Kick-off: autonomous mobile transport robot

Our dealers ask for a driverless robot that carries cartons through hospitals, stores and light factories. They sell it, set it up and repair it on site, so a battery or wheel must change with hand tools, and wear parts must be ordinary stock items. We plan 100 a year. Works cost may reach €25,000, and tooling for our own parts €30,000 in all.

**Work**
- Payload 120 kg. Cartons measure 375 x 510 mm and enter a station long way first.
- Stations stand along both sides of narrow aisles. Their conveying surface is 588 mm above the floor; ours must stay within 3 mm of that, empty or laden.
- 1 m/s laden, on ramps up to 5 %. One 8-hour shift per charge, on a 24 V system.
- The existing charging dock presses on two contacts, one above the other, 24 mm apart, centred 233 mm above the floor.

**Floors and room**
- Dry indoor floors, IP20. With 6 mm under any one wheel, the robot must keep its grip.
- It must cross 6 mm door sills laden, in both directions.
- Over everything, at most 950 x 650 mm in plan and 1,450 mm high. It must turn on the spot within a 1.1 m circle.
- Empty mass at most 100 kg, for the dealers' tail lifts.

**People**
- It shares corridors with untrained people, so design to ISO 3691-4. It must notice a person on any side, also while turning.
- An emergency stop must be within arm's reach from every side.
- Staff choose a destination and release a load while standing at the robot.

Layout, processes and suppliers are open. Show me where the design falls short rather than trimming a target.

## Design

## What the load and the floor ask

I size for 90 kg empty and 210 kg laden. On a 5 % ramp the weight pulls back with 103 N. Rolling drag at 2 % adds 41 N, and 0.4 m/s² of acceleration adds 84 N. That makes 228 N at the floor, or 8.6 N m on each of two 150 mm wheels.

The harder demands are grip on a warped floor and a deck that does not sink under load. They pull against each other, because springs solve the first and spoil the second.

## Loading sideways from a narrow aisle

A lengthwise deck would make the robot turn its nose to every station, in a narrow aisle. I lay the deck across, so the robot stops alongside and serves both sides. The operator tower then stands at the front, clear of the lane, with its screen centred 940 mm up. A cabinet between tower and lane holds computer and safety controller.

Two driven wheels on the middle line turn the robot about its own centre. A steered wheel at one end would swing the body wide. The bumper corners sweep a circle of 990 mm.

## Six wheels that all keep their load

Two drive wheels and four castors on a rigid frame fail on the first bad floor, since a drive wheel can hang in a dip. Sprung drive wheels press equally hard empty or laden. Set for 360 N each, they would carry 720 N of the empty robot's 880 N and leave it rocking on its castors.

So nothing is sprung. On each side a rocker turns on a 12 mm pin, with the drive wheel 120 mm behind it and a castor 190 mm ahead. The two rear castors ride on a cross beam that swings on a lengthwise pin. The body stands on three pins, so statics alone sets the wheel loads, and the tyres' load grows with the payload. Laden, the tyres carry about 720 N together, so the ramp asks for a friction of about 228 / 720 = 0.32, and somewhat more uphill, where weight shifts to the rear castors.

The beam swings 1.5° each way. Across castors 372 mm apart that is 9.7 mm, against the 6 mm asked. Rubber rings end the travel of beam and rockers.

Sideways, the rockers hold the body up. Their 1,190 N acts about 213 mm from the centre line, which resists 253 N m. A 120 kg load over the last roller, 187 mm off centre, makes 221 N m. Beyond that a ring catches the body. At 80 kg empty the rockers resist only about 240 N m, so the weighed masses must confirm this margin.

## Fitting the drives between the wheels

A 24 V, 200 W servo motor gives 0.64 N m. Through a 20:1 gearbox at 90 % that is 11.5 N m, against 8.6 needed. At 3,000 rpm the wheel turns at 150 rpm, or 1.18 m/s.

Motor and gearbox are 125 mm long each. In line they need 250 mm, but only 153 mm lies between the gearbox's face and the centre line. A right-angle gearbox stands the motor upright, and a window in the load plate lets it lift out.

The gearbox should carry little wheel load. A steel axle runs in two 6004 bearings, 18 mm apart, with the tyre's middle 14 mm outside the outer one. That bearing sees 360 x 32 / 18 = 640 N, and about twice that with the load over the last roller, still far below its rating of several kilonewtons. The motors' brakes hold 2 x 0.64 x 20 / 0.075 = 341 N at the floor, over three times the ramp's pull.

## One motor for six rollers

Six rollers at 75 mm pitch carry the carton. One is a bought motor roller, and ribbed belts pass its drive and its brake to five plain ones. Six motor rollers would add cost and wiring for no useful force: at 3 % drag the load needs 35 N, and one motor gives 2 / 0.027 = 74 N. Each roller carries 196 N if all share the load, and 392 N if a soft carton rests on three. The plain ones are rated for 500 N; the motor roller's load rating still has to be confirmed.

The plain rollers' sprung axles only push on the deck walls. A 20 mm bar therefore ties the walls together and sets the lane's 410 mm.

## Seeing people on every side

One front scanner leaves the flanks blind in a turn. Two safety scanners at opposite corners each see 270°, through a slot 266 mm above the floor, and together cover all round for anyone standing. Two more look out low over the bumpers at 86 mm. All four are one type, so a dealer stocks one spare.

The sprung bumpers have 12 mm of travel. That covers only docking at 0.1 m/s: braked by 341 N, the laden robot stops in 3 mm, and after the switch's 1.5 mm that leaves 75 ms for contactors and brakes to act, which is to be tested. Above that speed the scanners must do the work.

Stop buttons sit on the tower, on the cabinet's lid near the right flank, and on the left half of the rear guide. In the right skirt one would sit only 126 mm above the floor, far below a standing person's hand. On the cabinet's side wall it would reach 262 + 43 = 305 mm from the centre line, past the bumpers' 292, and stations could strike it. From the left one reaches round the rear corner. The buttons and the bumpers open two contactors in series.

## Making a hundred a year

Injection moulds for the covers would use up the tooling money, so the shape follows cheaper processes.

- Plates are 6061 aluminium, laser-cut and tapped: 6 mm for the floor, 8 mm for the load plate. Walls, frame and cabinet are bent 5052 sheet.
- Rockers, beam and clevises are milled from 6061; hubs are turned.
- Most covers are 3 mm ABS, cut flat and, where they turn a corner, hot-bent. Of the ABS covers only the side skirts and top cover have double curves, and are vacuum-formed.
- The hood, tower cap and tower inserts are printed in PA12.
- Moulds remain for the polyurethane tread and the rubber bumper nose.

## Energy and cables

A mean of 150 W over 8 hours takes 1,200 Wh. A 24 V, 60 Ah pack holds 1,440 Wh. It lies at the rear, where its weight balances the tower. The charging contacts sit in the front sensor band, at the dock's height.

Power leads stay mostly in the lower bay, signals above. Motor leads leave the rockers in free bows and are tied down before they reach the drivers. Leads to the lamp, the lid's stop and the rear stop have loops, so that cabinet and guide lift off.

## Building and repairing it

Drive modules are built on the bench and bolted to the floor plate. Walls, electrics, decks, waist frame, rear beam and load plate follow, then tower and covers. The roller deck comes complete with its endless belts. The battery and the end skirts come last.

In service, four screws free the rear skirt and two more the battery's bar. Four free a side skirt, and with the robot jacked up the wheel comes off.

## Check against the brief

The model that follows doesn't yet have the stock drive wheel, the lane's end stops and the low flank scanners called for below, and they hold up its release, as do the two weak spots at the end.

- Payload 120 kg: to be tested, since the motor roller's load rating is still open.
- Carton and station: met; lane 410 mm, rollers at 588 mm. Height within 3 mm: to be tested, since tyres, castors and the rear deck plate all give a little.
- 1 m/s and 5 %: speed and torque met, 1.18 m/s and 11.5 N m against 8.6. Grip on the ramp, at a friction of 0.32 and more, is to be tested.
- 8 hours: to be tested; it rests on the 150 W mean.
- Dock contacts: height and spacing met, 24 mm apart at 233 mm. They lie 27 mm behind the bumper's front, so the dock's reach is to be tested.
- 6 mm under one wheel: met on paper; the beam has 9.7 mm, and the rockers turn under 1.5° of their 2.4°.
- 6 mm sill: **missed astern from a standstill, laden**. In both directions the rear castors, under 870 N, need 870 x 20.3 / 31.5 = 560 N to climb. Astern the pull takes load off the tyres, and they slip. Forward it adds load, but 560 N is near the drives' peak of 2 x 23 / 0.075 = 613 N and asks for a friction of over 0.6, so that is to be tested. A 100 mm wheel would not fit under the beam's mounting face, 90 mm up, and the deck can't rise, for the battery has only 2 mm left under the waist frame. So the controls have the robot take each sill at 0.5 m/s, and draw back for a new run if it was stopped there: it then carries 210 x 0.5² / 2 = 26 J, and lifting its rear takes 870 x 0.006 = 5 J. How much the jolt eats up, and what it does to castors and load, is to be tested.
- Size: met, 860 x 584 x 1,297 mm. Turning circle: met, 990 mm.
- Mass: estimated at 80 to 90 kg; to be weighed.
- IP20 and ISO 3691-4: to be assessed. Stops within reach: met on the right, where the button's head stands 680 + 39 = 719 mm above the floor and its middle 272 - 225 = 47 mm in from the flank; from the other sides, to be tested.
- A person on any side: standing, covered by the corner scanners on paper; to be tested. Lying beside a flank: **missed**, as they look 266 mm up and ISO 3691-4's lying test body is 200 mm thick. Scanners that look along the flanks below that must be added.
- Choosing and releasing at the robot: met, by the tower's screen and keys.
- Hand tools: met for battery and wheel. Stock wear parts: met for wheel bearings, castors, rollers and belts; missed for the tyre, which is our own part. A stock 150 mm drive wheel must replace ours. It can't reach over the bearing housing as ours does, by 22 mm, so it sits further out; bearing load, track and the body's width then have to be worked out anew, within the 650 mm allowed.
- Cost and tooling: not costed. The single motor roller, the one scanner type and the cut, bent and printed parts serve them.

Keeping the load aboard: **missed**. The lane has no gate, so the braked rollers alone hold the load, and 120 kg could fall on someone. A stop must stand up at each open end while the robot drives, and only the one that faces a station may drop. Its drive, lock and sensors have to be worked out; it adds mass, and has just 272 - 510 / 2 = 17 mm between the carton's end and the robot's flank.

Two weak spots stay open. An empty robot pulled forward at the tower's top nods 2.4° onto its rings, and 200 x 0.46 / 1.06 = 87 N is enough; weight or pivots must shift, and the wheel loads be worked out anew. The brakes have no hand lever, so a flat robot needs a charger before it can be pushed; motors with a hand release must be found, or the dealers asked whether a charger will do.

design.py (build123d, millimetres) builds the pieces and their assembly, and ends with product, the parts list, where each made piece names the folder of its shop programs. Its other words: bodies: what moves as one, the first standing still; joins: how the copies of a body hold; joints: a tree, each at 0 in the pose drawn; stops: copies that meet at the end of a range; couples: gears, screws, belts and cables; followers: pushed along until they touch; rolls: how it runs on the floor; springs: their two ends; cables: drawn only; order: each copy with the way it comes from, and how far; show: about six seconds of the product at work; along: threaded on before the wire is fixed; carries: the load of its use; yearly: how many are made in a year; spec: the ratings, loads, sizes and flows of such a product; drives: what moves each axis; tools: tool points with their payload. Part 1 of 6:

FILE: design.py
"""Autonomous transport robot, 120 kg class: a differential base on two load-sharing rockers and a swinging rear beam, with an operator tower and a crosswise roller deck.
x is forward, y is the robot's left, z is up. Plates and covers have their origin on the floor between the drive wheels."""
import math
from functools import cache

from build123d import *


SIDES = (-1, 1)  # right and left, or rear and front
X, Y, Z = Vector(1, 0, 0), Vector(0, 1, 0), Vector(0, 0, 1)
UP, DOWN = (Align.CENTER, Align.CENTER, Align.MIN), (Align.CENTER, Align.CENTER, Align.MAX)
CLEAR = {3: 3.4, 4: 4.5, 5: 5.5, 6: 6.6, 8: 9}  # clearance holes, ISO 273
CLINCH = {3: (4.2, 6.3, 1.5), 4: (5.4, 7.9, 2), 5: (6.4, 8.7, 2), 6: (8.7, 11, 4)}  # self-clinching nuts: hole, body, height
SUNK_HEAD = 2.24  # countersunk heads, ISO 10642, in screw diameters
INSERT_D, INSERT_L = 5, 6  # M4 heat-set inserts
PITCH = {3: 0.5, 4: 0.7, 5: 0.8, 6: 1, 8: 1.25, 10: 1.5}
TAP_DRILL = {3: 2.5, 4: 3.3, 5: 4.2, 6: 5, 8: 6.8, 10: 8.5}
LEAD_IN = 0.5  # chamfer of bores and spigots
EDGE_BREAK = 0.3  # cut edges of plates and panels that a hand meets are broken by this much before they are coated
JOURNAL_PRESS, HUB_PLAY, METAL_PRESS = 0.01, 0.02, 0.05  # the axle is k5 under its bearings and g6 under sleeve and wheel
DOWEL_D, DOWEL_L = 6, 12
MODULE_SLOT, PIVOT_SLOT, PIVOT_SLOT_DEPTH = (9, 6.3), (8, 6.03), 8  # of two dowels, one stands in a reamed hole and one in a slot that points at it: length, width
BUTTON_THREAD, SMA, BARREL_L, UNIT_THREAD = 22, 6.35, 12, 9  # barrels of panel fittings; depth of the tapped holes in bought units

# ---- Base covers
HALF_L, HALF_W, CORNER_R = 410, 272, 45
SKIN, SEAM, FIT = 3, 1, 0.3  # wall of the plastic covers, gap between them, play of a part that is set in
SKIRT_Z, SKIRT_TOP, END_SKIRT_Z, SKIRT_SEAM_X = 30, 200, 92, 352
TUCK_Z, TUCK = 68, 10  # the side skirts lean in below this height
BOSS_X, BOSS_Z, BOSS_R, BOSS_RISE, BOSS_FLANK = -42, 191, 46, 6, 9
SIDE_BUTTON = (-316, 126)  # x, z of the isolator, on the left
CUP_D, CUP_DEPTH, CUP_FLOOR, CUP_FLANGE, BUTTON_HOLE = 48, 32, 2, 58, 22.3  # 22.3: panel hole to IEC 60947-5-1
BLOCK_L, BLOCK_REACH, BLOCK_H, BLOCK_HOLE = 30, 28, 15, 19  # blocks bonded into the tower's shell
STAY, STAY_FOOT_HOLES, STAY_THREADS = (108, 44, 30), (18, 34), (20, 86)  # angles behind the skirts: legs and width, holes from the heel
SIDE_STAYS, END_STAY_Y = ((-243, 1), (-125, 0), (125, 0), (285, 1)), 178  # x, and which of its threads a side skirt's screw takes; y
SWITCH_PLATE_W, SWITCH_PLATE_Z, SWITCH_PLATE_LIP, SWITCH_PLATE_SCREW_Y, SWITCH_PLATE_PITCH = 92, 96, 26, 222, 72  # behind the isolator
BAND_SET, BAND_TOP, BAND_SEAMS = 8, 259, (-75, 331)
SILL_SET, SILL_W, SILL_T = 2, 14, 2  # the thin lip on the band, under the scanners' slot
BAND_SCREW_Z, BAND_MID = 221, 233
BAND_TABS_X, BAND_TABS_Y = (-310, -97, -52, 150, 260), 150
SONAR_X, SONAR_Y, SONAR_PITCH, SONAR_HOLE = (86, 303), 190, 25, 20
VENT_X, VENT_PITCH, VENT_W, VENT_H, VENT_COUNT = -145, 9, 4, 30, 5
FAN_S, FAN_T, FAN_PITCH = 50, 15, 40
LINK_X, LINK_W, LINK_H, LINK_PITCH = 28, 14, 34, 32  # window of the station link
EYE_Y, EYE_D, EYE_PITCH = 108, 18, 32  # cameras in the front band
CONTACT_L, CONTACT_H, CONTACT_T, CONTACT_PITCH, CONTACT_SCREWS, CONTACT_SUNK = 48, 12, 14, 24, 28, 7
CONTACT_BLOCK, CONTACT_BLOCK_PITCH, CONTACT_TAB_H, CONTACT_SLEEVE, CONTACT_THREAD = (96, 50, 13), 80, 42, (6, 4.3), 7
SPEAKER_S, SPEAKER_PITCH, RELEASE_Y = 48, 38, 70  # in the rear band: the brake release on the right, the charge socket on the left
CHARGE_DEEP, CHARGE_WAY, CHARGE_WAY_D, CHARGE_GROMMET = 24, (-383, RELEASE_Y), 22, (16, 28, 1.2)  # the socket's barrel, and its lead's way down to the battery
STRIP_Z, STRIP_TOP, CHEEK_TOP, STRIP_SEAM_X = 272, 300, 328, -340
COVER_TOP, COVER_EDGE_R, COVER_FRONT_R, COVER_DRAFT = 313, 6, 10, 3
COVER_WINDOW = (-345, 270, 234)  # rear, front, half width
COVER_SCREWS = [(x, s * 246) for x in (-260, -10, 200) for s in SIDES]
HOOD_X, HOOD_CROWN, HOOD_EDGE_R = 292, (336, 325, 308), 5  # the crown's height at rear, middle and front
HOOD_SCREWS, DRIVER_HOLE = [(306, 135), (385, 236)], 9  # reached from below through the waist frame
START_AT, START_D, START_THREAD, START_HOLE, START_SUNK = (366, 214), 34, 25, 25.5, 0.5

# ---- Bumpers
BUMPER_Z, BUMPER_TOP, NOSE_T, NOSE_R, BUMPER_TRAVEL, RAIL_T = 38, 80, 20, 12, 12, 4
SHELF_W, SHELF_GAP = 26, 84
BAR_T, BAR_H, BAR_L, BUMPER_PIN_Y, BUMPER_PIN_Z, BUMPER_PIN_D, BUMPER_PIN_L = 12, 25, 220, 70, 55, 8, 80
GUIDE_L, GUIDE_W, GUIDE_Z, GUIDE_PITCH, GUIDE_NECK, GUIDE_R = 54, 44, 42, 28, 26, 6.5  # its neck stands behind the low scanner's field
GUIDE_BORE, GUIDE_LAND, GUIDE_SLOT = 9, 16, (14, 9.5)  # a short bore with a level slot behind it: a bumper that is hit off centre rocks freely through its whole stroke and cannot jam
SWITCH_T, SWITCH_L, SWITCH_H, SWITCH_PITCH = 14, 30, 24, 16

# ---- Tower
TOWER_X, TOWER_FRONT, TOWER_HALF, TOWER_R = 295, 406, 128, 18
SHELL_FOOT, SHELL_TOP, SHELL_BROW, SHELL_KNEE, KNEE_R = (359, 328), 1115, 1070, 334, 40  # lower edge at rear and front; upper edge at rear and front
NICHE_X, NICHE_Z, NICHE_MOUTH = 363, (847, 1016), (818, 1039)
RECESS_X, RECESS_FACE, RECESS_Z, RECESS_MOUTH = 384, 395, (442, 673), (428, 680)
MOUTH_HALF, MOUTH_R = 102, 5
WINDOW_HALF, WINDOW_TOP, WINDOW_R, PANE = 46, 747, 6, (78, 48, 2)
LIP, TRIM_T = 10, 7  # bonding lap of the black inserts; wall of the foot
TOWER_BUTTON_Z = 787
CAP_TOP, CAP_KNEE, CAP_NOSE, CAP_R = 1139, 350, 1104, 5
PAD_Y, PAD_W, PAD_L, PAD_RIM = 80, 66, 46, 5
ANTENNA_X, ANTENNA_Y, ANTENNA_H, ANTENNA_HOLE = 335, 104, 158, 6.5  # 6.5: SMA bulkhead
CAP_STUD_X, CAP_STUD = 312, (9, 7)  # the bright stud between the antennas: diameter, height
SCREEN_Z, BEZEL_W, BEZEL_H, BEZEL_X, BEZEL_FRONT, BEZEL_R = 940, 254, 166, 378, 407, 8
GLASS_W, GLASS_H, DISPLAY_W, DISPLAY_H, DISPLAY_T, DISPLAY_SOCKET, VESA = 217, 136, 238, 154, 21, 8, 75  # VESA MIS-D 75
BACK_T, BACK_SEAM, BACK_SCREWS_Z, BACK_SCREW_Y = 4, 690, (400, 660, 740, 1080), 55  # the back is parted above the cabinet
STOP_PLATE, STOP_STAND = (90, 36, 4), 65  # behind the tower's button
SPINE_W, SPINE_D, SPINE_T, SPINE_TOP = 150, 50, 4, 1095
SPINE_WINDOWS, SPINE_WINDOW_R = [(26, 698, 740), (96, 726, 775), (52, 760, 815), (96, 799, 890), (96, 915, 965), (68, 1000, 1082)], 6  # width, from z, to z
FOOT_T, FOOT_FRONT, FOOT_HALF, FOOT_SCREWS = 8, 385, 112, [(x, s * 96) for x in (314, 368) for s in SIDES]
TOWER_WAY, START_WAY, WAY_D = (315, 16, 70), (310, 160), 40  # cable ways; the tower's is a slot behind the slot liner: x, length, width
CAMERA_Z, CAMERA, CAMERA_PITCH, CAMERA_STAND = 714, (90, 25, 25), 45, 60
RADIO_Z, RADIO, RADIO_STAND = 1050, (100, 56, 24), 50  # its plugs face the back

# ---- Load module and cabinet
LANE_X, LANE = -322, 410
DECK_TOP, GUIDE_TOP, MODULE_Z, MODULE_HALF = 588, 680, 314, 260
WALL_T, BEND_R, PANEL_T, LID_T, LID_R = 3, 3, 2, 4, 3
PANEL_REAR, PANEL_LIP, PANEL_SCREWS_Z, PANEL_SCREW_IN = -370, 53, (345, 555), 17
REAR_X, REAR_R = -380, 10
CABINET_FRONT, CABINET_R, CABINET_Z, CABINET_NOTCH = 290, 42, 317, (126, 140, 326)
RETURN_W, RETURN_SCREW_Y, RETURN_SCREW_Z, RETURN_STUD_Z = 26, 244, 645, 328
STUD_NECK, STUD_HEAD, REAR_BUTTON, LID_BUTTON = (4, 2.3), (8, 1.5), (150, 620), (140, -225)  # the covers' keyhole studs; y and z of the rear stop button; x and y of the one on the cabinet's lid
MODULE_FOOT_HALF, MODULE_FOOT_W, MODULE_SCREWS, MODULE_DOWEL_Y = 228, 48, (340, 300), 200
LAMP_AT, LAMP_D, POLE_D, POLE_TOP, LAMP_FOOT_D, LAMP_FOOT_H = (203, -183), 45, 18, 877, 36, 21
LAMP_NECK, LAMP_BASE, LAMP_TIER, LAMP_CAP, POLE_BORE = 15, 46, 40, 8, 15
CARTON = (375, 510, 115)
ROLLERS, ROLLER_PITCH, ROLLER_D, DRIVEN_ROLLER = 6, 75, 54, 2
TUBE_D, TUBE_WALL, TUBE_FROM, TUBE_TO, ROLLER_END_GAP, ROLLER_SPIGOT, ROLLER_BAR = 50, 1.5, 8, 374, 4, 20, 14
HEAD_D, HEAD_MID, GROOVES, RIBS, RIB_PITCH, GROOVE, BELT_BACK = 43, 392, 9, 3, 2.34, (2, 2), 1.6  # ribbed belts, profile PJ to ISO 9982; groove: width, depth
GUARD_T, GUARD_W, GUARD_HALF, GUARD_SUNK, GUARD_GAP, GUARD_TOOTH = 1, 33, 208, 2, 4, (44, 42)
GUARD_TAB, GUARD_SCREWS = (24, 20), [(y, 574) for y in (-150, 0, 150)]
PAN, PAN_X, PAN_T, PAN_SCREWS = (286, 400, 12), -103, 1.5, (240, 360)
ROLLER_HEX, TORQUE_PLATE, TORQUE_PITCH, SIDE_FLANGE, SIDE_FLANGE_TOP = 11, (50, 24, 5), 32, 30, 578
DECK_TIE_AT, ROLLER_PLAY = (0, 510), 0.5  # y and z of the bar between the deck walls, and the rollers' end play between them
PHOTO_Y, PHOTO_Z, PHOTO, PHOTO_LENS = 205, 612, (44, 16, 20), 10  # load sensors
ROLLER_BOX, ROLLER_BOX_AT = (140, 70, 26), (-130, 450)

# ---- Chassis
FLOOR_Z, FLOOR_T, FLOOR_HALF, FLOOR_NOTCHES = 20, 6, 222, ((72, 205), (42, 166))  # notches: half length, and y of their ends
CASTOR_X, CASTOR_Y, CASTOR_H, CASTOR_D, CASTOR_W, CASTOR_TRAIL = 310, 186, 100, 75, 25, 30
CASTOR_PLATE, CASTOR_HOLES, CASTOR_HOLE, CASTOR_SHEET, CASTOR_RACE, CASTOR_HUB, CASTOR_AXLE = (77, 67), (61.5, 51.5), 8.2, 2.5, 50, 32, 8
CASTOR_BUILD, LOW_CASTOR_BUILD = (CASTOR_H, 9), (90, 7)  # height over all, and of the swivel: the front pair, and the low rear pair
CROSS_T, CROSS_X, CROSS_HALF = 8, (225, 378), 235
WALL_Y, WALL_HALF_L, WALL_STEP, FLANGE_W, FLANGE_SCREW_Y, FLANGE_END = 147, 375, 220, 31, 167, 16
WALL_FLOOR_SCREWS, WALL_CROSS_SCREWS, WALL_TOP_SCREWS, FOOT_RELIEF_D = (168, 204), (243, 359), (130, 296), 24
ARCH_HALF, ARCH_TOP, WALL_WAY, GROMMET = 44, 130, (182, 78), (33, 46, 2.2)  # grommet: bore, flange and its thickness
WAIST_Z, WAIST_WINDOW, TAB_W, TAB_H = 201, (335, 140), 24, 28
POST_D, POST_AT, LONG_POST_AT, POST_THREAD = 20, (255, 190), (70, 125), 16
PLATE_Z, PLATE_T, COVER_STAND = 292, 8, 10
PLATE_WINDOWS = [(-170, 140, 300), (-16, 108, 200), (170, 140, 270)]  # x, length, width: over the fuses, the motors, the controller board
REAR_WAY, REAR_WAY_D = (-340, 70), 16  # for the rear stop button's lead
LINER_T, LINER_Z, LINER_X, LINER_Y, LINER_ENDS, LINER_TABS_X, LINER_TAB_Y, LINER_TAB = 2, 244, 327, 203, (148, -272), (-200, 150), -175, 22
SCANNER_S, SCANNER_BODY, SCANNER_H, SCANNER_HOLES = 80, 48, 86, (56, 28)  # all four safety scanners; each scans 62 above its foot
SCANNER_AT = (332, 206)  # front left and rear right, in the slot under the light strip: each sees 270 degrees, along one end and one whole flank
LOW_SCANNER_X, LOW_SCANNER_Z = 341, 24  # front and rear, in the slot over the bumper
LOW_SCANNER_PLAY, BRACKET_FOOT, BRACKET_SCREW, BRACKET_WAY_D = 2, 38, (276, 25), 16
TRAY_T, TRAY_LIP, TRAY_X, TRAY_SCREWS, SLIDE_SCREWS, TRAY_SCREW_Z = 2, 26, (96, 242), (110, 226), (110, 300), 124
SLIDE_SUNK = 1  # the slides' screws stay this far under the battery
BATTERY, SLIDE_T, SLIDE_W, SLIDE_Y, BATTERY_BAR, BATTERY_SCREW_Y = (300, 278, 84), 5, 20, 125, (260, 44), 115
BATTERY_PAD, PAD_SQUEEZE, FUSE_HATCH = (200, 16, 3), 1, (-158, 124, 220)  # hatch: x, length, width
TIE_BASE, TIE_SADDLE, TIE_W, BRAKE_TIE = (19, 1.5), (9, 4.5), 3.6, (89, 40)
TIE_IN, MOTOR_TIE_ASIDE = 10, 2  # from the electronics tray's rear edge; room for the encoder's saddle beside the motor's
MOTOR_CABLE_D, DATA_CABLE_D, SAFE_CABLE_D = 7, 5, 4
LINER_NOTCH, LINER_END_NOTCH, LIGHT_LEAD_Y = (10, 5), (-65, 24, 16), -60  # width, depth; y, width, depth
LIGHT_BAR, LIGHT_BAR_IN, SIDE_LIGHT_L, END_LIGHT_L = (10, 8), 12, 600, 380

# ---- Electrics; a unit's size is its length, width and height
EAR, EAR_T = 6, 4  # a unit's screws lie this far in from its ends, in a flange this thick
DRIVER, DRIVER_AT = (118, 76, 30), (155, 55)
CONTACTOR, CONTACTOR_AT = (66, 40, 44), [(-180, -95), (-105, -95)]
FUSE, FUSE_AT, MINUS_AT, STUD_D, STUD_H = (84, 26, 20), (-160, -36), (-167, 3), 13, 10
RESISTOR, RESISTOR_AT = (74, 20, 16), (-100, -132)
RELAY, RELAY_AT = (60, 20, 30), (-180, -132)
COMPUTER, COMPUTER_AT = (170, 110, 52), (115, 495)  # in the cabinet, on the deck's front wall: y, z
SAFETY, SAFETY_AT, SAFETY_PITCH = (160, 110, 45), (115, 378), 24  # below the computer
NETWORK, NETWORK_AT = (130, 56, 26), (190, 73)
POWER_BOARD, POWER_AT = (130, 100), (-140, 70)
CONTROL_BOARD, CONTROL_AT = (120, 130), (158, -65)
BOARD_T, BOARD_R, BOARD_EDGE, BOARD_STAND = 2, 3, 5, 8
POWER_INLET, POWER_OUTLETS = (-48, -20), [(50, 12 * k - 36) for k in range(7)]
HEADER_COLUMNS, HEADER_PITCH, HEADER_H = 6, (18, 14), 10
CONTROL_HEADERS = [(HEADER_PITCH[0] * i - 45, HEADER_PITCH[1] * j - 50) for j in range(4) for i in range(HEADER_COLUMNS)]
HEADER_USES = ["supply", "sonar", "sonar", "sonar", "sonar", "light", "CAN", "link", "sonar", "sonar", "stack light", "light",
               "CAN", "link", "sonar", "sonar", "key 1", "light", "CAN", "fan", "CAN", "USB", "key 2", "light"]
PLUGS = {"Signal plug": (10, 8), "Encoder plug": (13, 6), "Power plug": (16, 10), "Motor plug": (20, 8), "Charge plug": (12, 12)}  # none mates with another's socket
PLUG_IN, PLUG_OUT, SOCKET_PITCH = 6, 10, 17

# ---- Drive and suspension
WHEEL_D, WHEEL_W, TRACK, CORE_D, RIM_T, WEB_T = 150, 40, 460, 134, 6, 17
WEB_HOLES, WEB_HOLE_D, WEB_PCD = 6, 25, 80
ARM_Y, ARM_T, ARM_L, ARM_BOSS, PIVOT_R, TAIL_T, TAIL_END = 168, 30, 120, 66, 18, 17, 78
ARM_DROOP, ARM_BUMP = 2.4, 4.4  # degrees from level to the rubber stops
ARM_NOSE, NOSE_H, CASTOR_PAD_X, CASTOR_PAD_T, CASTOR_PAD_NECK, PAD_SCREWS, PAD_THREAD = 235, 30, 175, 10, 40, (188, 222), 18
PILOT_D, PILOT_L, FLANGE_PCD, FRAME, MOTOR_SHAFT = 50, 3, 70, 60, 14  # 60 mm servo frame: pilot 50, four holes on 70, shaft 14
GEARBOX_L, GEARBOX_SHAFT_L, MOTOR_RISE, RATIO = 125, 35, 66, 20  # right-angle gearbox: body and shaft from its face; the motor's flange above the axle
MOTOR_L, MOTOR_TAIL, MOTOR_FLANGE, MOTOR_SHAFT_L = 72, 53, 8, 30  # 125 long with brake and encoder
ADAPTER_T, ADAPTER_PILOT_L, ADAPTER_BORE = 15, 8, 32
WHEEL_BEARING, BEARING_IN, BEARING_GAP = (20, 42, 12), 6, 6  # 6004; the turning inner rings are pressed on, and the standing outer ones push into a J7 seat
HOUSING_FLANGE_D, HOUSING_FLANGE_T, HOUSING_NOSE_D, HOUSING_PILOT_L, HOUSING_L, HOUSING_LIP = 82, 8, 54, 12, 34, (30, 2)
BORE_CLIP, PIN_CLIP = (44.5, 1.75), (11.5, 1)  # groove and thickness, DIN 472 and DIN 471
SEAL, SLEEVE_L = (25, 35, 7), 11
AXLE_HEAD_D, AXLE_HEAD_L, AXLE_SOCKET, AXLE_SEAT_L, AXLE_L, AXLE_THREAD = 26, 34, 32, 56.5, 68, 17
KEY, KEY_AT, KEY_SUNK, GEARBOX_KEY = (6, 14), 48, 3.5, 5  # keys to DIN 6885
SET_SCREW = (5, 6)  # takes the play out of the gearbox's key
PIN_D, BUSH, PIVOT_W, PIVOT_L, PIVOT_GAP, PIVOT_BASE, PIVOT_SCREWS, PIVOT_THREAD = 12, (14, 12, 20, 1), 56, 36, 32.4, 20, (20, 36), 12
ROD_X, ROD_D, ROD_L, ROD_HOLE, STOP_D, STOP_T = -60, 10, 110, 14, 22, 12
ANCHOR_D, ANCHOR_L, ANCHOR_FLANGE = 16, 18, (24, 2)
BEAM_X, BEAM_H, BEAM_SWING, BEAM_RING_Y, RING_PRESS = -265, 28, 1.5, 96, 0.4  # the rear castors' beam; it swings so many degrees each way to its rubber stops
BEAM_KNEE, BEAM_KNEE_R, BEAM_STEPS, BEAM_NECK_T, ROOT_R = 114, 10, (124, 150), 12, 2  # y where it cranks back, and where its underside steps up over wheel and fork
BEAM_PAD_Y, BEAM_PAD_R, BEAM_PAD_PLAY = 138, 6, 2.5  # its pads begin here, and rise into windows of the castor deck
CLEVIS_L, CLEVIS_H, CLEVIS_WEB, CLEVIS_NOTCH, CLEVIS_SCREWS, CLEVIS_DOWEL_Y = 220, 37.5, 6, 9, (44, 176), 65  # it holds the beam's pin under the castor deck
BUMPER_SPRING = dict(wire=0.9, outer=11, active_coils=9, free_length=39, fitted_length=26)

# ---- Sizes that follow from those above
AXLE_Z = WHEEL_D / 2
ARM_MID, ARM_OUT = ARM_Y + ARM_T / 2, ARM_Y + ARM_T
BEAM_TOP = LOW_CASTOR_BUILD[0]
BEAM_Z, BEAM_END = BEAM_TOP - BEAM_H / 2, CASTOR_Y + CASTOR_PLATE[1] / 2
FLOOR_TOP, CROSS_TOP, WAIST_TOP, PLATE_TOP = FLOOR_Z + FLOOR_T, CASTOR_H + CROSS_T, WAIST_Z + WALL_T, PLATE_Z + PLATE_T
TRAY_TOP, ANCHOR_Z = CROSS_TOP + TRAY_T, FLOOR_Z - ANCHOR_FLANGE[1]
BAND_X, BAND_Y = HALF_L - BAND_SET, HALF_W - BAND_SET
RAIL_X = HALF_L - RAIL_T
BUMPER_END = HALF_L - CORNER_R
GUIDE_X = RAIL_X - BAR_T - BUMPER_PIN_L
LANE_MID, LANE_FRONT, ROLLER_Z = LANE_X + LANE / 2, LANE_X + LANE, DECK_TOP - ROLLER_D / 2
ROLLER_Y = [(k - (ROLLERS - 1) / 2) * ROLLER_PITCH for k in range(ROLLERS)]
LID_Z = GUIDE_TOP - LID_T
SPINE_X = TOWER_X + BACK_T
DISPLAY_X = BEZEL_FRONT - SKIN - DISPLAY_T
WALL_OUT, GEARBOX_Y = WALL_Y + WALL_T, ARM_Y - ADAPTER_T
MOTOR_AXIS = GEARBOX_L - FRAME / 2  # from the gearbox's face
MOTOR_Y, MOTOR_Z = GEARBOX_Y - MOTOR_AXIS, AXLE_Z + MOTOR_RISE
SIDE_SKIRT_SCREWS = [(x, WAIST_Z - STAY_THREADS[k]) for x, k in SIDE_STAYS]
SIDE_LIGHT_X = (STRIP_SEAM_X + HOOD_X) / 2
END_SKIRT_SCREWS = [(HALF_L, s * END_STAY_Y, WAIST_Z - u) for s in SIDES for u in STAY_THREADS]


# ======== Features that many pieces share
def at(point, way=Z, x_dir=None):
    """A place whose z points that way."""
    return Location(Plane(origin=point, x_dir=x_dir, z_dir=way))


def grid(dx, dy, x=0, y=0):
    return [(x + i * dx / 2, y + j * dy / 2) for i in SIDES for j in SIDES]


def mirrored(*points):
    return [(i * x, j * y) for x, y in points for i in SIDES for j in SIDES]


def both_sides(*points):
    return [(x, s * y) for x, y in points for s in SIDES]


def ears(size, x=0, y=0, across=False):
    """The two screws of a flanged unit."""
    reach = size[0] / 2 - EAR
    return [(x, y + s * reach) if across else (x + s * reach, y) for s in SIDES]


def board_holes(size, x=0, y=0):
    return grid(size[0] - 2 * BOARD_EDGE, size[1] - 2 * BOARD_EDGE, x, y)


def on(z, points):
    return [(x, y, z) for x, y in points]


def block(x0, x1, y0, y1, z0, z1, mode=Mode.ADD):
    with Locations(((x0 + x1) / 2, (y0 + y1) / 2, (z0 + z1) / 2)):
        Box(abs(x1 - x0), abs(y1 - y0), abs(z1 - z0), mode=mode)


def rounds(points, way, d, length, mode=Mode.ADD):
    with Locations(*[at(p, way) for p in points]):
        Cylinder(d / 2, length, align=UP, mode=mode)


def holes(points, way, d, depth):
    rounds(points, way, d, depth, Mode.SUBTRACT)


def sunk_holes(points, way, screw, depth, deeper=0):
    """Clearance holes with a 90 degree countersink."""
    holes(points, way, CLEAR[screw], depth)
    with Locations(*[at(p, way) for p in points]):
        Cone(SUNK_HEAD * screw / 2 + deeper, screw / 2, (SUNK_HEAD - 1) * screw / 2 + deeper, align=UP, mode=Mode.SUBTRACT)


def outline(points, plane=Plane.XY, radius=0):
    """A closed sketch through points; a third number is the radius of that corner."""
    with BuildSketch(plane) as sketch:
        with BuildLine():
            Polyline(*[p[:2] for p in points], close=True)
        make_face()
        for p in points:
            if r := p[2] if len(p) > 2 else radius:
                fillet(sketch.vertices().sort_by_distance((*p[:2], 0))[0], r)
    return sketch.sketch


def rounded(plane, length, width, radius, *centres):
    with BuildSketch(plane) as sketch:
        with Locations(*centres or [(0, 0)]):
            RectangleRounded(length, width, radius)
    return sketch.sketch


def plan(inset, z):
    """The base's outline, set in by inset."""
    return rounded(Plane.XY.offset(z), 2 * (HALF_L - inset), 2 * (HALF_W - inset), CORNER_R - inset)


def wrap(inset, wall, z0, z1, x0, x1):
    """The stretch from x0 to x1 of a wall that runs round the base."""
    extrude(plan(inset, z0), z1 - z0)
    extrude(plan(inset + wall, z0), z1 - z0, mode=Mode.SUBTRACT)
    block(x0, x1, -2 * HALF_W, 2 * HALF_W, z0, z1, Mode.INTERSECT)


def flange(a, b, out, up, height, t, r):
    """A right-angle bend and its leg. The flat ends at the edge a-b, on its face inside the bend, and runs on toward out;
    the leg stands toward up and is height high over all."""
    a, b = Vector(a), Vector(b)
    with BuildSketch(Plane(a, out, out.cross(up))) as section:
        with Locations((0, r)):
            Circle(r + t)
            Circle(r, mode=Mode.SUBTRACT)
            Rectangle(r + t, r + t, align=(Align.MIN, Align.MAX), mode=Mode.INTERSECT)
        with Locations((r, r)):
            Rectangle(t, height - r - t, align=(Align.MIN, Align.MIN))
    extrude(section.sketch, (b - a).length, dir=(b - a).normalized())


def turned(profile, mode=Mode.ADD):
    """A body of revolution about z from its half section (r, z)."""
    revolve(outline(profile, Plane.XZ), Axis.Z, mode=mode)


def sleeve_profile(bore, d, length, edge=0.3):
    ri, ro = bore / 2, d / 2
    return [(ri + edge, 0), (ro - edge, 0), (ro, edge), (ro, length - edge), (ro - edge, length), (ri + edge, length), (ri, length - edge), (ri, edge)]


def tapped_holes(points, way, d, depth):
    """Blind threads at the major diameter, with the tap drill running on below them."""
    core, deeper = TAP_DRILL[d], depth + 3 * PITCH[d]
    holes(points, way, d, depth)
    holes(points, way, core, deeper)
    with Locations(*[at(Vector(p) + way * deeper, way) for p in points]):
        Cone(core / 2, 0, 0.3 * core, align=UP, mode=Mode.SUBTRACT)


def symmetric(half):
    """The outline whose one half, at +y, is given."""
    return [*half, *[(p[0], -p[1], *p[2:]) for p in reversed(half)]]


def lead_in(part, *diameters):
    """Chamfers the ends of bores and spigots of these sizes."""
    chamfer(part.edges().filter_by(GeomType.CIRCLE).filter_by(lambda e: round(2 * e.radius, 2) in diameters), LEAD_IN)


def hexagon(flats, z, height, mode=Mode.ADD):
    with BuildSketch(Plane.XY.offset(z)) as section:
        RegularPolygon(flats / 2, 6, major_radius=False)
    extrude(section.sketch, height, mode=mode)


# ======== Base covers
def skirt_body(sunk):
    """All that lies inside a side skirt's face, sunk by that much. The skirt lies flat: y is the height, z points out."""
    lean = (TUCK_Z - SKIRT_Z) / TUCK
    with BuildPart() as body:
        face = [(SKIRT_Z - 2 * lean, -TUCK - 2 - sunk), (TUCK_Z, -sunk, 30), (BAND_TOP, -sunk), (BAND_TOP, -TUCK - 8), (SKIRT_Z - 2 * lean, -TUCK - 8)]
        extrude(outline(face, Plane.YZ), HALF_L, both=True)
    return body.part


def skirt_boss(x, sunk):
    """The half-round boss: highest at its top, it fades into the skirt below."""
    with BuildPart() as boss:
        with Locations(Location((x, BOSS_Z, BOSS_RISE / 2 - sunk), (math.degrees(BOSS_RISE / (2 * BOSS_R)), 0, 0))):
            Cone(BOSS_R + BOSS_FLANK - 2 - sunk / 3, BOSS_R - BOSS_FLANK - sunk / 3, 1.5 * BOSS_RISE, align=DOWN)
    return boss.part


def skirt_edge(side):
    with BuildSketch() as edge:
        with Locations((0, SKIRT_Z)):
            Rectangle(2 * SKIRT_SEAM_X - SEAM, SKIRT_TOP - SKIRT_Z, align=(Align.CENTER, Align.MIN))
        with Locations((-side * BOSS_X, BOSS_Z)):
            Circle(BOSS_R)
        fillet(edge.vertices().filter_by(lambda v: abs(v.X) < SKIRT_SEAM_X / 2 and abs(v.Y - SKIRT_TOP) < 0.1), 4)
        if side > 0:  # the isolator
            with Locations((-side * SIDE_BUTTON[0], SIDE_BUTTON[1])):
                Circle(CUP_D / 2, mode=Mode.SUBTRACT)
    return edge.sketch


def side_skirt(side):
    with BuildPart() as skirt:
        add(skirt_body(0) + skirt_boss(-side * BOSS_X, 0))
        add(skirt_body(SKIN) + skirt_boss(-side * BOSS_X, SKIN), mode=Mode.SUBTRACT)
        extrude(skirt_edge(side), 2 * TUCK, both=True, mode=Mode.INTERSECT)
        sunk_holes([(-side * x, z, 0) for x, z in SIDE_SKIRT_SCREWS], -Z, 3, SKIN)  # flush screws in the skirt's colour
    return skirt.part


def make_right_skirt():
    return side_skirt(-1)


def make_left_skirt():
    return side_skirt(1)


def make_end_skirt():
    with BuildPart() as skirt:
        wrap(0, SKIN, END_SKIRT_Z, SKIRT_TOP, SKIRT_SEAM_X, HALF_L)
        sunk_holes(END_SKIRT_SCREWS, -X, 3, SKIN)
    return skirt.part


def make_cover_block():
    with BuildPart() as piece:
        block(-BLOCK_HOLE, BLOCK_REACH - BLOCK_HOLE, -BLOCK_L / 2, BLOCK_L / 2, -BLOCK_H, 0)
        holes([(0, 0, 0)], -Z, INSERT_D, BLOCK_H)  # passes an M4 screw, or takes an insert
    return piece.part


def make_skirt_stay():
    """An angle with its heel at the origin. It hangs from the waist frame behind a skirt, which is screwed to it from outside."""
    (long, short, width), t = STAY, WALL_T
    with BuildPart() as stay:
        extrude(outline([(0, 0, t + BEND_R), (long, 0), (long, t), (t, t, BEND_R), (t, short), (0, short)], Plane.XZ), width / 2, both=True)
        holes([(0, 0, z) for z in STAY_FOOT_HOLES], X, CLEAR[4], t)
        holes([(x, 0, 0) for x in STAY_THREADS], Z, 3, t)
    return stay.part


SWITCH_PLATE_SCREWS = [(s * SWITCH_PLATE_PITCH / 2, CROSS_HALF + WALL_T, CASTOR_H + CROSS_T / 2) for s in SIDES]


def make_switch_plate():
    """Built on the left, at x = 0. It stands between castor deck and waist frame, and holds the isolator."""
    half, top = SWITCH_PLATE_W / 2, WAIST_Z - WALL_T - BEND_R
    with BuildPart() as plate:
        extrude(outline(symmetric([(SWITCH_PLATE_Z, half, 4), (top, half)]), Plane((0, CROSS_HALF, 0), Z, Y)), WALL_T, dir=Y)
        flange((-half, CROSS_HALF, top), (half, CROSS_HALF, top), Z, -Y, SWITCH_PLATE_LIP, WALL_T, BEND_R)
        holes([(0, CROSS_HALF, SIDE_BUTTON[1])], Y, BUTTON_HOLE, WALL_T)
        holes(SWITCH_PLATE_SCREWS, -Y, CLEAR[4], WALL_T)
        holes([(SWITCH_PLATE_PITCH / 2, SWITCH_PLATE_SCREW_Y, WAIST_Z)], -Z, CLINCH[4][0], WALL_T)
    return plate.part


def make_button_cup():
    """Sinks a 22 mm button so that its head stands out 7 mm, 2 more than its stroke; z = 0 is the cover's inner face, which only lies against it."""
    floor, r = SKIN - CUP_DEPTH, CUP_D / 2
    with BuildPart() as cup:
        turned([(BUTTON_HOLE / 2, floor), (r, floor, 2), (r, 0), (CUP_FLANGE / 2, 0), (CUP_FLANGE / 2, -2), (r + 2, -2, 1),
                (r + 2, floor - CUP_FLOOR, 4), (BUTTON_HOLE / 2, floor - CUP_FLOOR)])
    return cup.part


def sonar_holes(x, y, way):
    holes([(x, y, BAND_MID + s * SONAR_PITCH / 2) for s in SIDES], way, SONAR_HOLE, SKIN)


def tab_notches(points):
    """Room in a band's lower edge for the bends of the waist frame's tabs."""
    with Locations(*on(WAIST_TOP, points)):
        Box(TAB_W + 1, TAB_W + 1, BEND_R, align=UP, mode=Mode.SUBTRACT)


def band_end(x0):
    """A band that wraps the end at +x, with its sonar and screw holes."""
    wrap(BAND_SET, SKIN, WAIST_TOP, BAND_TOP, x0, HALF_L)
    for s in SIDES:
        sonar_holes(BAND_X, s * SONAR_Y, -X)
        holes([(BAND_X, s * BAND_TABS_Y, BAND_SCREW_Z)], -X, CLEAR[3], SKIN)
    tab_notches(both_sides((BAND_X, BAND_TABS_Y)))


def make_front_band():
    with BuildPart() as band:
        band_end(BAND_SEAMS[1] + SEAM / 2)
        for s in SIDES:
            extrude(rounded(Plane.YZ.offset(BAND_X), CONTACT_L + 1, CONTACT_H + 1, 3.5, (0, BAND_MID + s * CONTACT_PITCH / 2)), -SKIN, mode=Mode.SUBTRACT)
            holes([(BAND_X, s * EYE_Y, BAND_MID)], -X, EYE_D, SKIN)
            holes([(BAND_X, s * EYE_Y + k * EYE_PITCH / 2, BAND_MID) for k in SIDES], -X, CLEAR[3], SKIN)
        tab_notches(both_sides((BAND_X, CONTACT_BLOCK_PITCH / 2)))
    return band.part


def make_rear_band():
    """Built at +x, and turned round on the robot."""
    with BuildPart() as band:
        band_end(-BAND_SEAMS[0] + SEAM / 2)
        holes([(-x, -BAND_Y, BAND_SCREW_Z) for x in BAND_TABS_X if x < BAND_SEAMS[0]], Y, CLEAR[3], 2 * BAND_Y)
        tab_notches(both_sides(*[(-x, BAND_Y) for x in BAND_TABS_X if x < BAND_SEAMS[0]]))
        slots = [(-VENT_X + (k - (VENT_COUNT - 1) / 2) * VENT_PITCH, BAND_MID) for k in range(VENT_COUNT)]
        with BuildSketch(Plane.XZ):
            with Locations(*slots):
                SlotOverall(VENT_H, VENT_W, rotation=90)
        extrude(amount=BAND_Y, both=True, mode=Mode.SUBTRACT)
        holes([(x, -BAND_Y, z) for x, z in grid(FAN_PITCH, FAN_PITCH, -VENT_X, BAND_MID)], Y, CLEAR[4], SKIN)  # fan
        holes([(BAND_X, y, z) for y, z in grid(SPEAKER_PITCH, SPEAKER_PITCH, 0, BAND_MID)], -X, CLEAR[3], SKIN)  # speaker
        holes([(BAND_X, 8 * i, BAND_MID + 8 * j) for i in (-1, 0, 1) for j in (-1, 0, 1)], -X, 4, SKIN)
        holes([(BAND_X, s * RELEASE_Y, BAND_MID) for s in SIDES], -X, START_HOLE, SKIN)  # brake release and charge socket
    return band.part


def make_side_band():
    """Flat, so that it serves both sides."""
    with BuildPart() as band:
        block(BAND_SEAMS[0] + SEAM / 2, BAND_SEAMS[1] - SEAM / 2, -SKIN / 2, SKIN / 2, WAIST_TOP, BAND_TOP)
        for x in SONAR_X:
            sonar_holes(x, -SKIN / 2, Y)
        screws = [(x, BAND_SCREW_Z) for x in BAND_TABS_X if x > BAND_SEAMS[0]] + [(LINK_X + s * LINK_PITCH / 2, BAND_MID) for s in SIDES]
        holes([(x, -SKIN / 2, z) for x, z in screws], Y, CLEAR[3], SKIN)
        extrude(rounded(Plane.XZ, LINK_W, LINK_H, 3, (LINK_X, BAND_MID)), SKIN, both=True, mode=Mode.SUBTRACT)
        tab_notches([(x, 0) for x in BAND_TABS_X if x > BAND_SEAMS[0]])
    return band.part


def end_sill(x0):
    with BuildPart() as sill:
        wrap(SILL_SET, SILL_W, BAND_TOP, BAND_TOP + SILL_T, x0, HALF_L)
    return sill.part


def make_front_sill():
    return end_sill(BAND_SEAMS[1] + SEAM / 2)


def make_rear_sill():
    return end_sill(-BAND_SEAMS[0] + SEAM / 2)


def make_side_sill():
    with BuildPart() as sill:
        block(BAND_SEAMS[0] + SEAM / 2, BAND_SEAMS[1] - SEAM / 2, -SILL_W / 2, SILL_W / 2, BAND_TOP, BAND_TOP + SILL_T)
    return sill.part


def cheek_line(lift=0):
    """The front light strip's upper edge, from the side."""
    return [(HOOD_X, CHEEK_TOP + lift), (HALF_L - CORNER_R - 1, STRIP_TOP + lift), (HALF_L, STRIP_TOP + lift)]


def make_front_strip():
    with BuildPart() as strip:
        wrap(0, SKIN, STRIP_Z, CHEEK_TOP, HOOD_X, HALF_L)
        extrude(outline([*cheek_line(), (HALF_L, STRIP_Z), (HOOD_X, STRIP_Z)], Plane.XZ), HALF_W, both=True, mode=Mode.INTERSECT)
    return strip.part


def make_rear_strip():
    with BuildPart() as strip:
        wrap(0, SKIN, STRIP_Z, STRIP_TOP, -STRIP_SEAM_X, HALF_L)
    return strip.part


def make_side_strip():
    with BuildPart() as strip:
        block(STRIP_SEAM_X + FIT, HOOD_X - FIT, -SKIN / 2, SKIN / 2, STRIP_Z, STRIP_TOP)
    return strip.part


def cover_body(inset, low=STRIP_TOP + FIT):
    """The top cover's outside, or with an inset the tool that it is formed over."""
    rear, front, half = -HALF_L + inset, HOOD_X - SEAM / 2 - inset, HALF_W - inset
    slope = math.tan(math.radians(COVER_DRAFT))
    with BuildPart() as body:
        sections = []
        for z in (low, COVER_TOP - inset):
            e = (z - STRIP_TOP) * slope
            r, f = CORNER_R - inset - e, COVER_FRONT_R - inset - e
            sections.append(outline([(rear + e, e - half, r), (front - e, e - half, f), (front - e, half - e, f), (rear + e, half - e, r)], Plane.XY.offset(z)))
        loft(sections, ruled=True)
        fillet(body.edges().group_by(Axis.Z)[-1], COVER_EDGE_R - inset)
    return body.part


def cover_window():
    rear, front, half = COVER_WINDOW
    return rounded(Plane.XY.offset(COVER_TOP), front - rear, 2 * half, 10, ((front + rear) / 2, 0))


def make_top_cover():
    with BuildPart() as cover:
        add(cover_body(0))
        add(cover_body(SKIN, STRIP_TOP - 1), mode=Mode.SUBTRACT)
        extrude(cover_window(), -SKIN, mode=Mode.SUBTRACT)
        holes(on(COVER_TOP, COVER_SCREWS), -Z, CLEAR[4], SKIN)
    return cover.part


CROWN = [(HOOD_X + k * (HALF_L - HOOD_X) / 2, z) for k, z in enumerate(HOOD_CROWN)]


@cache
def hood_body(inset):
    """The crowned hood over the whole width, or the room under it."""
    with BuildPart() as body:
        with BuildSketch(Plane.XZ):
            with BuildLine():
                ThreePointArc(*[(x, z - inset) for x, z in CROWN])
                Polyline((HALF_L, HOOD_CROWN[2] - inset), (HALF_L + 1, STRIP_Z), (HOOD_X, STRIP_Z), (HOOD_X, HOOD_CROWN[0] - inset))
            make_face()
        extrude(amount=HALF_W + 1, both=True)
        extrude(plan(inset + FIT, PLATE_Z - inset), CHEEK_TOP, mode=Mode.INTERSECT)
        if not inset:
            crown = body.faces().sort_by(Axis.Z)[-1]
            fillet([e for e in crown.edges() if e.center().X > HOOD_X + 1], HOOD_EDGE_R)
    return body.part


def hood(y0, y1):
    """The stretch of the hood between y0 and y1; its rim stands on the light strip."""
    add(hood_body(0))
    add(hood_body(SKIN), mode=Mode.SUBTRACT)
    extrude(outline([*cheek_line(FIT), (HALF_L, SHELL_TOP), (HOOD_X, SHELL_TOP)], Plane.XZ), HALF_W, both=True, mode=Mode.INTERSECT)
    block(HOOD_X, HALF_L, y0, y1, STRIP_Z, SHELL_TOP, Mode.INTERSECT)


def start_place():
    """On the hood's crown, square to it."""
    arc = Edge.make_three_point_arc(*[(x, START_AT[1], z) for x, z in CROWN])
    u = (START_AT[0] - HOOD_X) / (HALF_L - HOOD_X)
    return at(arc @ u, (arc % u).cross(Y), arc % u) * Pos(0, 0, -START_SUNK)


def hood_wing(side):
    with BuildPart() as ribs:  # rear wall and screw bosses
        block(HOOD_X, HOOD_X + SKIN, side * (TOWER_HALF + FIT), side * (HALF_W - SKIN - 1), PLATE_TOP, HOOD_CROWN[0])
        rounds([(x, side * y, PLATE_TOP) for x, y in HOOD_SCREWS], Z, 12, HOOD_CROWN[0] - PLATE_TOP)
        add(hood_body(SKIN / 2), mode=Mode.INTERSECT)
    with BuildPart() as wing:
        hood(side * (TOWER_HALF + FIT), side * HALF_W)
        add(ribs.part)
        holes([(x, side * y, PLATE_TOP) for x, y in HOOD_SCREWS], Z, INSERT_D, INSERT_L + 2)
        if side > 0:
            with Locations(start_place()):
                Cylinder(START_D / 2 + 2, SKIN, align=DOWN)
                Cylinder(START_D / 2 + FIT, SKIN, align=UP, mode=Mode.SUBTRACT)
                Cylinder(START_HOLE / 2, 4 * SKIN, mode=Mode.SUBTRACT)
    return wing.part


def make_right_hood():
    return hood_wing(-1)


def make_left_hood():
    return hood_wing(1)


# ======== Bumpers, built at +x
def make_bumper_rail():
    with BuildPart() as rail:
        wrap(0, RAIL_T, BUMPER_Z, BUMPER_TOP, BUMPER_END, HALF_L)
    return rail.part


def make_bumper_nose():
    with BuildPart() as nose:
        extrude(plan(-NOSE_T, BUMPER_Z), BUMPER_TOP - BUMPER_Z)
        fillet(nose.edges().filter_by(Plane.XY), NOSE_R)
        extrude(plan(0, BUMPER_Z), BUMPER_TOP - BUMPER_Z, mode=Mode.SUBTRACT)
        block(BUMPER_END, 2 * HALF_L, -2 * HALF_W, 2 * HALF_W, 0, BUMPER_TOP, Mode.INTERSECT)
    return nose.part


def make_bumper_shelf():
    """The floor of the low scanner's slot, one each side of the scanner."""
    with BuildPart() as shelf:
        extrude(plan(RAIL_T, -RAIL_T / 2), RAIL_T)
        block(RAIL_X - SHELF_W, HALF_L, SHELF_GAP / 2, HALF_W, -RAIL_T, RAIL_T, Mode.INTERSECT)
    return shelf.part


# ======== Tower
def tower_body(inset, z0, z1, rear=TOWER_X):
    front, half, r = TOWER_FRONT - inset, TOWER_HALF - inset, TOWER_R - inset
    with BuildPart() as body:
        extrude(outline([(rear, -half), (front, -half, r), (front, half, r), (rear, half)], Plane.XY.offset(z0)), z1 - z0)
    return body.part

def from_side(points, grow=0):
    """A cut across the whole tower, drawn from the side."""
    with BuildPart() as cut:
        with BuildSketch(Plane.XZ):
            with BuildLine():
                Polyline(*points, close=True)
            make_face()
            if grow:
                offset(amount=grow, kind=Kind.INTERSECTION)
        extrude(amount=TOWER_HALF + 20, both=True)
    return cut.part


def opening(x, low, high):
    """Cuts the shell away ahead of x, between two edges that each run from one height at x to another at the front.
    Round the corners the edges stay square to the sheet, as they come from the flat."""
    start, centre = TOWER_FRONT - TOWER_R, TOWER_HALF - TOWER_R

    def height(edge, u):
        return edge[0] + (edge[1] - edge[0]) * (u - x) / (TOWER_FRONT - x)

    add(from_side([(x, low[0]), (start, height(low, start)), (start, height(high, start)), (x, high[0])]), mode=Mode.SUBTRACT)
    block(start, TOWER_FRONT + 1, -centre, centre, low[1], high[1], Mode.SUBTRACT)
    for s in SIDES:
        sections = []
        for k in range(7):
            out = Vector(math.sin(k * math.pi / 12), s * math.cos(k * math.pi / 12), 0)
            u = start + TOWER_R * out.X
            corners = [(TOWER_R - 2 * SKIN, height(low, u)), (TOWER_R + SKIN, height(low, u)), (TOWER_R + SKIN, height(high, u)), (TOWER_R - 2 * SKIN, height(high, u))]
            sections.append(outline(corners, Plane((start, s * centre, 0), out, out.cross(Z))))
        loft(sections, mode=Mode.SUBTRACT)


def window_sketch(x, grow=0):
    low = RECESS_MOUTH[1] - 2 * LIP
    return rounded(Plane.YZ.offset(x), 2 * (WINDOW_HALF + grow), WINDOW_TOP + grow - low, WINDOW_R + grow, (0, (WINDOW_TOP + grow + low) / 2))


MOUTHS = ((RECESS_X, RECESS_Z, RECESS_MOUTH), (NICHE_X, NICHE_Z, NICHE_MOUTH))


def mouth_edge(x, z, front, r=0):
    """A recess across the tower's front, from the side: z high at its back x, and front high at the face."""
    past = [b + (b - a) * 2 * LIP / (TOWER_FRONT - x) for a, b in zip(z, front)]
    return [(x, z[0], r), (TOWER_FRONT + 2 * LIP, past[0]), (TOWER_FRONT + 2 * LIP, past[1]), (x, z[1], r)]


def mouth(x, z, front, grow=0):
    return from_side([p[:2] for p in mouth_edge(x, z, front)], grow)


def shell_sheet():
    """The shell as it comes off the bending form, before its recesses are opened at the corners."""
    with BuildPart() as shell:
        add(tower_body(0, SHELL_FOOT[1], SHELL_TOP))
        add(tower_body(SKIN, SHELL_FOOT[1], SHELL_TOP), mode=Mode.SUBTRACT)
        opening(TOWER_X, (STRIP_TOP, STRIP_TOP), SHELL_FOOT)
        opening(SHELL_KNEE, (SHELL_TOP, SHELL_BROW), (CAP_TOP, CAP_TOP))
        fillet(shell.edges().filter_by(Axis.Y).filter_by(lambda e: abs(e.center().X - SHELL_KNEE) < 0.1), KNEE_R)
        for _, _, front in MOUTHS:
            block(NICHE_X, TOWER_FRONT, -MOUTH_HALF, MOUTH_HALF, *front, Mode.SUBTRACT)
        extrude(window_sketch(TOWER_FRONT), -SKIN, mode=Mode.SUBTRACT)
        holes([(TOWER_FRONT, 0, TOWER_BUTTON_Z)], -X, CUP_D, SKIN)
    return shell.part


def make_tower_shell():
    with BuildPart() as shell:
        add(shell_sheet())
        for recess_size in MOUTHS:
            extrude(outline(mouth_edge(*recess_size, MOUTH_R), Plane.XZ), TOWER_HALF, both=True, mode=Mode.SUBTRACT)
    return shell.part


def make_screen_niche():
    with BuildPart() as niche:
        add(tower_body(SKIN, SHELL_FOOT[1], SHELL_TOP))
        add(mouth(NICHE_X, NICHE_Z, NICHE_MOUTH, LIP), mode=Mode.INTERSECT)
        add(tower_body(2 * SKIN, SHELL_FOOT[1], SHELL_TOP) - mouth(NICHE_X, NICHE_Z, NICHE_MOUTH, SKIN), mode=Mode.SUBTRACT)
        add(mouth(NICHE_X, NICHE_Z, NICHE_MOUTH), mode=Mode.SUBTRACT)
        block(TOWER_X, TOWER_FRONT, -CUP_FLANGE / 2 - 2, CUP_FLANGE / 2 + 2, RECESS_MOUTH[1], TOWER_BUTTON_Z + CUP_FLANGE / 2 + FIT, Mode.SUBTRACT)  # room for the stop button
        holes([(NICHE_X, y, z) for y, z in grid(VESA, VESA, 0, SCREEN_Z)], -X, 10, SKIN)
        holes([(NICHE_X, 0, SCREEN_Z)], -X, WAY_D, SKIN)
    return niche.part


def recess(grow):
    """The room in front of the black insert: the wide recess and the camera's pocket above it."""
    with BuildPart() as room:
        add(mouth(RECESS_X, RECESS_Z, RECESS_MOUTH, grow))
        half, r = TOWER_HALF - SKIN - 1 - grow, RECESS_FACE - RECESS_X - 1 - grow
        core = [(TOWER_X, -half), (RECESS_FACE - grow, -half, r), (RECESS_FACE - grow, half, r), (TOWER_X, half)]
        extrude(outline(core), SHELL_TOP, mode=Mode.SUBTRACT)
        extrude(window_sketch(RECESS_FACE - grow, grow), 3 * LIP)
    return room.part


def make_front_insert():
    with BuildPart() as insert:
        add(mouth(RECESS_X, RECESS_Z, RECESS_MOUTH, LIP))
        extrude(window_sketch(RECESS_FACE - SKIN, WINDOW_R), 3 * LIP)
        add(tower_body(SKIN, SHELL_FOOT[1], SHELL_TOP), mode=Mode.INTERSECT)
        add(tower_body(2 * SKIN + 2, SHELL_FOOT[1], SHELL_TOP) - recess(SKIN), mode=Mode.SUBTRACT)
        add(recess(0), mode=Mode.SUBTRACT)
        extrude(rounded(Plane.YZ.offset(RECESS_FACE), PANE[0] - 10, PANE[1] - 10, 4, (0, CAMERA_Z)), -SKIN, mode=Mode.SUBTRACT)
    return insert.part


def make_camera_pane():
    with BuildPart() as pane:
        extrude(rounded(Plane.XY, PANE[0], PANE[1], 4), PANE[2])
    return pane.part


def make_foot_trim():
    """The black foot under the white shell, with the middle of the hood."""
    with BuildPart() as trim:
        hood(-TOWER_HALF, TOWER_HALF)
        add(tower_body(SKIN, PLATE_TOP + FIT, SHELL_FOOT[0] + LIP, SPINE_X + FIT))
        add(tower_body(SKIN + TRIM_T, STRIP_Z, SHELL_TOP, HOOD_X), mode=Mode.SUBTRACT)
        block(HOOD_X, SPINE_X + FIT, -TOWER_HALF + SKIN - FIT, TOWER_HALF - SKIN + FIT, STRIP_Z, SHELL_TOP, Mode.SUBTRACT)
    return trim.part


CAP_SLOPE = (CAP_TOP - CAP_NOSE) / (TOWER_FRONT - CAP_KNEE)


def cap_body(inset):
    with BuildPart() as body:
        with BuildSketch(Plane.XZ):
            add(outline([(TOWER_X - LIP, SHELL_BROW - 3 * LIP), (TOWER_FRONT + LIP, SHELL_BROW - 3 * LIP), (TOWER_FRONT + LIP, CAP_NOSE - LIP * CAP_SLOPE - inset / math.cos(math.atan(CAP_SLOPE))),
                         (CAP_KNEE - inset * math.tan(math.atan(CAP_SLOPE) / 2), CAP_TOP - inset, 14 - inset), (TOWER_X - LIP, CAP_TOP - inset)]))
        extrude(amount=TOWER_HALF + LIP, both=True)
        add(tower_body(inset, SHELL_BROW - 2 * LIP - inset, CAP_TOP + LIP, TOWER_X + inset), mode=Mode.INTERSECT)
        if not inset:
            tops = body.faces().filter_by(lambda f: f.normal_at().Z > 0.5)
            fillet([e for e in body.edges() if sum(any(e.is_same(k) for k in f.edges()) for f in tops) == 1 and e.center().X > TOWER_X + 1], CAP_R)
    return body.part


def pad_place(side):
    middle = (CAP_KNEE + TOWER_FRONT) / 2 - 1
    return at((middle, side * PAD_Y, CAP_TOP - (middle - CAP_KNEE) * CAP_SLOPE), (CAP_SLOPE, 0, 1), (1, 0, -CAP_SLOPE))


def above_shell(lift):
    edge = [(HOOD_X, SHELL_TOP + lift), (SHELL_KNEE, SHELL_TOP + lift, KNEE_R), (TOWER_FRONT, SHELL_BROW + lift), (HALF_L, SHELL_BROW + lift)]
    with BuildPart() as room:
        extrude(outline([*edge, (HALF_L, CAP_TOP + LIP), (HOOD_X, CAP_TOP + LIP)], Plane.XZ), TOWER_HALF + 20, both=True)
    return room.part


def make_tower_cap():
    with BuildPart() as spigot:
        add(tower_body(SKIN, SHELL_FOOT[1], CAP_TOP, SPINE_X + FIT))
        add(above_shell(-LIP), mode=Mode.INTERSECT)
        add(tower_body(2 * SKIN, SHELL_FOOT[1], CAP_TOP), mode=Mode.SUBTRACT)
        add(above_shell(SKIN), mode=Mode.SUBTRACT)
    with BuildPart() as cap:
        add(cap_body(0))
        add(cap_body(SKIN) - (tower_body(0, SHELL_FOOT[1], CAP_TOP) - tower_body(2 * SKIN, SHELL_FOOT[1], CAP_TOP) - above_shell(2 * SKIN)), mode=Mode.SUBTRACT)
        add(above_shell(FIT), mode=Mode.INTERSECT)
        add(spigot.part)
        holes(on(CAP_TOP, both_sides((ANTENNA_X, ANTENNA_Y)) + [(CAP_STUD_X, 0)]), -Z, ANTENNA_HOLE, SKIN)
        with Locations(*[pad_place(s) for s in SIDES]):
            Cylinder(BUTTON_HOLE / 2, 3 * SKIN, mode=Mode.SUBTRACT)
    return cap.part


def make_screen_bezel():
    """z = 0 is the display's back."""
    front, back = BEZEL_FRONT - DISPLAY_X, BEZEL_X - DISPLAY_X
    with BuildPart() as bezel:
        extrude(rounded(Plane.XY.offset(back), BEZEL_W, BEZEL_H, BEZEL_R), front - back)
        fillet(bezel.edges().group_by(Axis.Z)[-1], SKIN)
        extrude(rounded(Plane.XY.offset(back), BEZEL_W - 2 * SKIN, BEZEL_H - 2 * SKIN, BEZEL_R - SKIN), DISPLAY_T - back, mode=Mode.SUBTRACT)
        extrude(rounded(Plane.XY, GLASS_W + 1, GLASS_H + 1, 1), front, mode=Mode.SUBTRACT)
    return bezel.part


SHELL_SCREW_Y = TOWER_HALF - SKIN - BLOCK_HOLE
BACK_SCREWS = [(TOWER_X, s * y, z) for y in (BACK_SCREW_Y, SHELL_SCREW_Y) for z in BACK_SCREWS_Z for s in SIDES]


def back_panel(z0, z1):
    with BuildPart() as back:
        block(TOWER_X, SPINE_X, -TOWER_HALF + SKIN + FIT, TOWER_HALF - SKIN - FIT, z0, z1)
        holes([p for p in BACK_SCREWS if z0 < p[2] < z1], X, CLEAR[4], BACK_T)
    return back.part


def make_tower_back():
    return back_panel(PLATE_TOP + SEAM, BACK_SEAM)


def make_upper_back():  # the way to screen, camera, radio and stop button
    return back_panel(BACK_SEAM + SEAM, SHELL_TOP)


# ======== Load module and cabinet
def housing_plan(depth, half, r, z, back=0, back_r=0):
    return outline([(back, -half, back_r), (depth, -half, r), (depth, half, r), (back, half, back_r)], Plane.XY.offset(z))


def housing(depth, half, r, z0):
    """A sheet wrapped round three sides, with two returns at x = 0. Each drops over a stud in the deck wall, and is screwed to it above the rollers."""
    extrude(housing_plan(depth, half, r, z0, 0, 2 * PANEL_T), LID_Z - z0)
    extrude(housing_plan(depth - PANEL_T, half - PANEL_T, r - PANEL_T, z0, PANEL_T, PANEL_T), LID_Z - z0, mode=Mode.SUBTRACT)
    block(0, PANEL_T, RETURN_W - MODULE_HALF, MODULE_HALF - RETURN_W, z0, LID_Z, Mode.SUBTRACT)
    holes([(0, s * RETURN_SCREW_Y, RETURN_SCREW_Z) for s in SIDES], X, CLINCH[3][0], PANEL_T)
    half, top = STUD_NECK[0] / 2 + FIT, RETURN_STUD_Z + STUD_NECK[0]
    for y in (-RETURN_SCREW_Y, RETURN_SCREW_Y):  # slots with a lead-in
        edge = [(top, half, 2), (z0 + 4, half), (z0, 2 * half)]
        extrude(outline(symmetric(edge), Plane((0, y, 0), Z, -X)), PANEL_T, dir=X, mode=Mode.SUBTRACT)


def lid(depth, half, r):
    extrude(housing_plan(depth, half, r, 0, -WALL_T, LID_R + 1), LID_T)


CABINET_X, CABINET_HALF = LANE_FRONT + WALL_T, MODULE_HALF + PANEL_T
REAR_GUIDE_X = LANE_X - WALL_T


def make_cabinet():
    with BuildPart() as cabinet:
        housing(CABINET_FRONT - CABINET_X, CABINET_HALF, CABINET_R, CABINET_Z)
        x0, x1, top = CABINET_NOTCH
        block(x0 - CABINET_X, x1 - CABINET_X, -HALF_W, HALF_W, CABINET_Z, top, Mode.SUBTRACT)
    return cabinet.part
